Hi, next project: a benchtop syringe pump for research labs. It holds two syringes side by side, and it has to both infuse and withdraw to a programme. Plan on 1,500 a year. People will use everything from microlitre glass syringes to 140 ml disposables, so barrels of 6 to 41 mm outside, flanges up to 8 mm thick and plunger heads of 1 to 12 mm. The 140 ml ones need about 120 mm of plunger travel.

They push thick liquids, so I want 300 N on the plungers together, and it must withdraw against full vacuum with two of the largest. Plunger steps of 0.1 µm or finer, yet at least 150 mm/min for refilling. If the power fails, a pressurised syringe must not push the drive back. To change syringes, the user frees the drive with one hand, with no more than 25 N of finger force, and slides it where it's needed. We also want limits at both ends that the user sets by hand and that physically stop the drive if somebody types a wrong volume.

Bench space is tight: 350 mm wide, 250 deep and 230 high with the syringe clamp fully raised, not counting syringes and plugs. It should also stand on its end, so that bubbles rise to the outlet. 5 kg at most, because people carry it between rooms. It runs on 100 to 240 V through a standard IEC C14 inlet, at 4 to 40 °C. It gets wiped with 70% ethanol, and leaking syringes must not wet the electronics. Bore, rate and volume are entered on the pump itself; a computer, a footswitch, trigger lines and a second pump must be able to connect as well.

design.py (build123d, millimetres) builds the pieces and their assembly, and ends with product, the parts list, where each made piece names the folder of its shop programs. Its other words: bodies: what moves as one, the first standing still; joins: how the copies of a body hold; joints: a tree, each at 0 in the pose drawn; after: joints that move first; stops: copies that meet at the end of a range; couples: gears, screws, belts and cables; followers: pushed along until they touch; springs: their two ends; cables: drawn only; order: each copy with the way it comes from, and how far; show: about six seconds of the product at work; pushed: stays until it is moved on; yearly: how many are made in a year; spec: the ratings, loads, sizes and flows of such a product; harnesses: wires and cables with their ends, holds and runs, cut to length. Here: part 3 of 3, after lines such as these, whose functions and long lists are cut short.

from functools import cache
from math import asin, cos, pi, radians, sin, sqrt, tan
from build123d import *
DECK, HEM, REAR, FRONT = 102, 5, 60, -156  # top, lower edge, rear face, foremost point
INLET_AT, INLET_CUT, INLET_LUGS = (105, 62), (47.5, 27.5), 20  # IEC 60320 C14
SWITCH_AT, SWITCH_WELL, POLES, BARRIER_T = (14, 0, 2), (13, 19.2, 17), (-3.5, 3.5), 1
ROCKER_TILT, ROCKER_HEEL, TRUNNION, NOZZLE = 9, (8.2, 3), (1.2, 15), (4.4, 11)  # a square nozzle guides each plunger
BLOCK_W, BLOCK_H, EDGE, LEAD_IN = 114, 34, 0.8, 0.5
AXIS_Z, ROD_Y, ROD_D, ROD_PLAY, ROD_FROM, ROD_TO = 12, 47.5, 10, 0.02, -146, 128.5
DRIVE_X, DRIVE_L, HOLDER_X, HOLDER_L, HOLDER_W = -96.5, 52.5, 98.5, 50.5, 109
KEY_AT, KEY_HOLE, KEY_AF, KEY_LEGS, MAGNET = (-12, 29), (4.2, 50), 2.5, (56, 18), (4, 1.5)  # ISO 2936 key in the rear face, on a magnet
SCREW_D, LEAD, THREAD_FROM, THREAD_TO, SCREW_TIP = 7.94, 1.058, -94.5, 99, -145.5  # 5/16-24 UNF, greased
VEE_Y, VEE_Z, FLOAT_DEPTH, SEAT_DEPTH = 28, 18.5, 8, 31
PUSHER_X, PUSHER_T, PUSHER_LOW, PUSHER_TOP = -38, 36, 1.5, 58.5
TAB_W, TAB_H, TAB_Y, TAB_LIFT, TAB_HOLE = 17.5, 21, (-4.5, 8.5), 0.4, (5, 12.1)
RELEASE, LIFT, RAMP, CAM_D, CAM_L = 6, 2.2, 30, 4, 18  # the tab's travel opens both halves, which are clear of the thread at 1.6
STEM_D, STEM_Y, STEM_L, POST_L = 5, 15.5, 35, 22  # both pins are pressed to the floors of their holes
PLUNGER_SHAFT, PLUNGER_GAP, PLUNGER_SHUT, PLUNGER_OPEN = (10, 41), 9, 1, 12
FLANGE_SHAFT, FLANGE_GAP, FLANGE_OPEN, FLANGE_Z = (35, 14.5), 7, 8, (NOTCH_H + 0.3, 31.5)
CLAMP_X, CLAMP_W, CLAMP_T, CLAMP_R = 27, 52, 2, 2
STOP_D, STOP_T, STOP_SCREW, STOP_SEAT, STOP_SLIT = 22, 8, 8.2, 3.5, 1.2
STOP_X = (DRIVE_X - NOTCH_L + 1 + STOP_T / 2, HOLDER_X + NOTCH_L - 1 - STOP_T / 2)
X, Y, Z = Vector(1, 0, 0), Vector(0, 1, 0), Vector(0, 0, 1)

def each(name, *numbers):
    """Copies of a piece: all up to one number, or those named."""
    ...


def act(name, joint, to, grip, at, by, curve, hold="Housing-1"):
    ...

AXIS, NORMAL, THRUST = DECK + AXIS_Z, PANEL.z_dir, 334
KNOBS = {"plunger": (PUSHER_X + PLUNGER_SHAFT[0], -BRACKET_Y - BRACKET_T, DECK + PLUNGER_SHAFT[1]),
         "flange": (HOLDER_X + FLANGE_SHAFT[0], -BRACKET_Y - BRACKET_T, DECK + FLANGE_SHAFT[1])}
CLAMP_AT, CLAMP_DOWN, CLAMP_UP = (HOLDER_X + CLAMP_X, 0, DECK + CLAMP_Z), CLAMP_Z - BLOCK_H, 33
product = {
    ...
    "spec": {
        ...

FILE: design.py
        "acts": [
            act("switch on", "switch", -2 * ROCKER_TILT, "Mains rocker-1", (INLET_AT[0] + SWITCH_AT[0], REAR + 5.5, INLET_AT[1] - 7),
                [*each("Switch spring", 2), *[[f"Switch plunger-{n}", f"Contact blade-{n}"] for n in (1, 2)]], [[0, 3.8], [-7, 2.9], [-8, -0.6], [-17.5, -1.6], [-18, 3]]),
            act("pinch the release tabs", "release", RELEASE, "Release tab-1", (PUSHER_X, TAB_Y[0] - STEM_Y, DECK + PUSHER_TOP + 11), ["Nut spring-1"], [[0, 8], [RELEASE, 15]], "Release tab-2"),
            act("slide the pusher with the tabs pinched", "pusher", 60, "Pusher-1", (PUSHER_X, -BLOCK_W / 2, DECK + 52), [["Bush-1", "Guide rod-1"], ["Bush-2", "Guide rod-2"]], [[0, 2], [1, 1.5], [60, 1.5]]),
            act("loosen a bracket knob", "plunger knob", 360, "Wing knob-1", Vector(KNOBS["plunger"]) - Y * 12, [["Knob insert-1", "Plunger bracket-1"]], [[0, 600], [90, 20], [360, 5]]),
            act("slide the plunger bracket", "plunger bracket", -6, "Plunger bracket-1", (PUSHER_X + PUSHER_T / 2 + PLUNGER_GAP + 1, -50, DECK + 50), [["Plunger bracket-1", "Pusher-1"]], [[0, 0.25], [-6, 0.2]]),
            act("raise the barrel clamp", "clamp screw", 15 * 360, "Clamp screw-1", Vector(CLAMP_AT) + Z * 15, [["Clamp screw-1", "Syringe holder-1"]], [[0, 1.2], [15 * 360, 1]]),
            {"act": "lay a syringe in the vee", "mate": "syringe 60 ml", "grip": "Syringe holder-1", "at": [HOLDER_X + CLAMP_X, -VEE_Y, DECK + VEE_Z], "by": ["its weight"], "curve": [[0, 0.9], [40, 0.9]], "source": "worked"},
            act("slide the flange bracket", "flange bracket", 5, "Flange bracket-1", (HOLDER_X - FLANGE_GAP - 1, -50, DECK + 29), [["Flange bracket-1", "Syringe holder-1"]], [[0, 0.03], [5, 0.02]]),
            act("draw the hex key", "key", 50, "Hex key-1", (DRIVE_X + KEY_AT[0], BLOCK_W / 2 + 6, DECK + KEY_AT[1] - 9), ["Key magnet-1"], [[0, 2], [1, 0.4], [4, 0.01], [50, 0.01]]),
            act("loosen a stop screw with the key", "right stop screw", 180, "Stop screw-2", (STOP_X[1], -ROD_Y - STOP_SEAT - 2, AXIS + STOP_SCREW), [["Stop screw-2", "Stop collar-2"]], [[0, 1200], [90, 150], [180, 10]]),
            act("slide a stop", "right stop", -60, "Stop collar-2", (STOP_X[1], -ROD_Y - STOP_D / 2, AXIS), [["Stop collar-2", "Guide rod-1"]], [[0, 0.3], [-60, 0.2]]),
        ],
    },
    "show": [
        {"move": {"release": RELEASE}, "seconds": 0.4}, {"move": {"release": 0}, "seconds": 0.4}, {"light": True, "seconds": 0.3},
        {"move": {"motor": -720 * 85 / LEAD}, "seconds": 3, "steady": True}, {"move": {"motor": 0}, "seconds": 2.5, "steady": True},
    ],
}
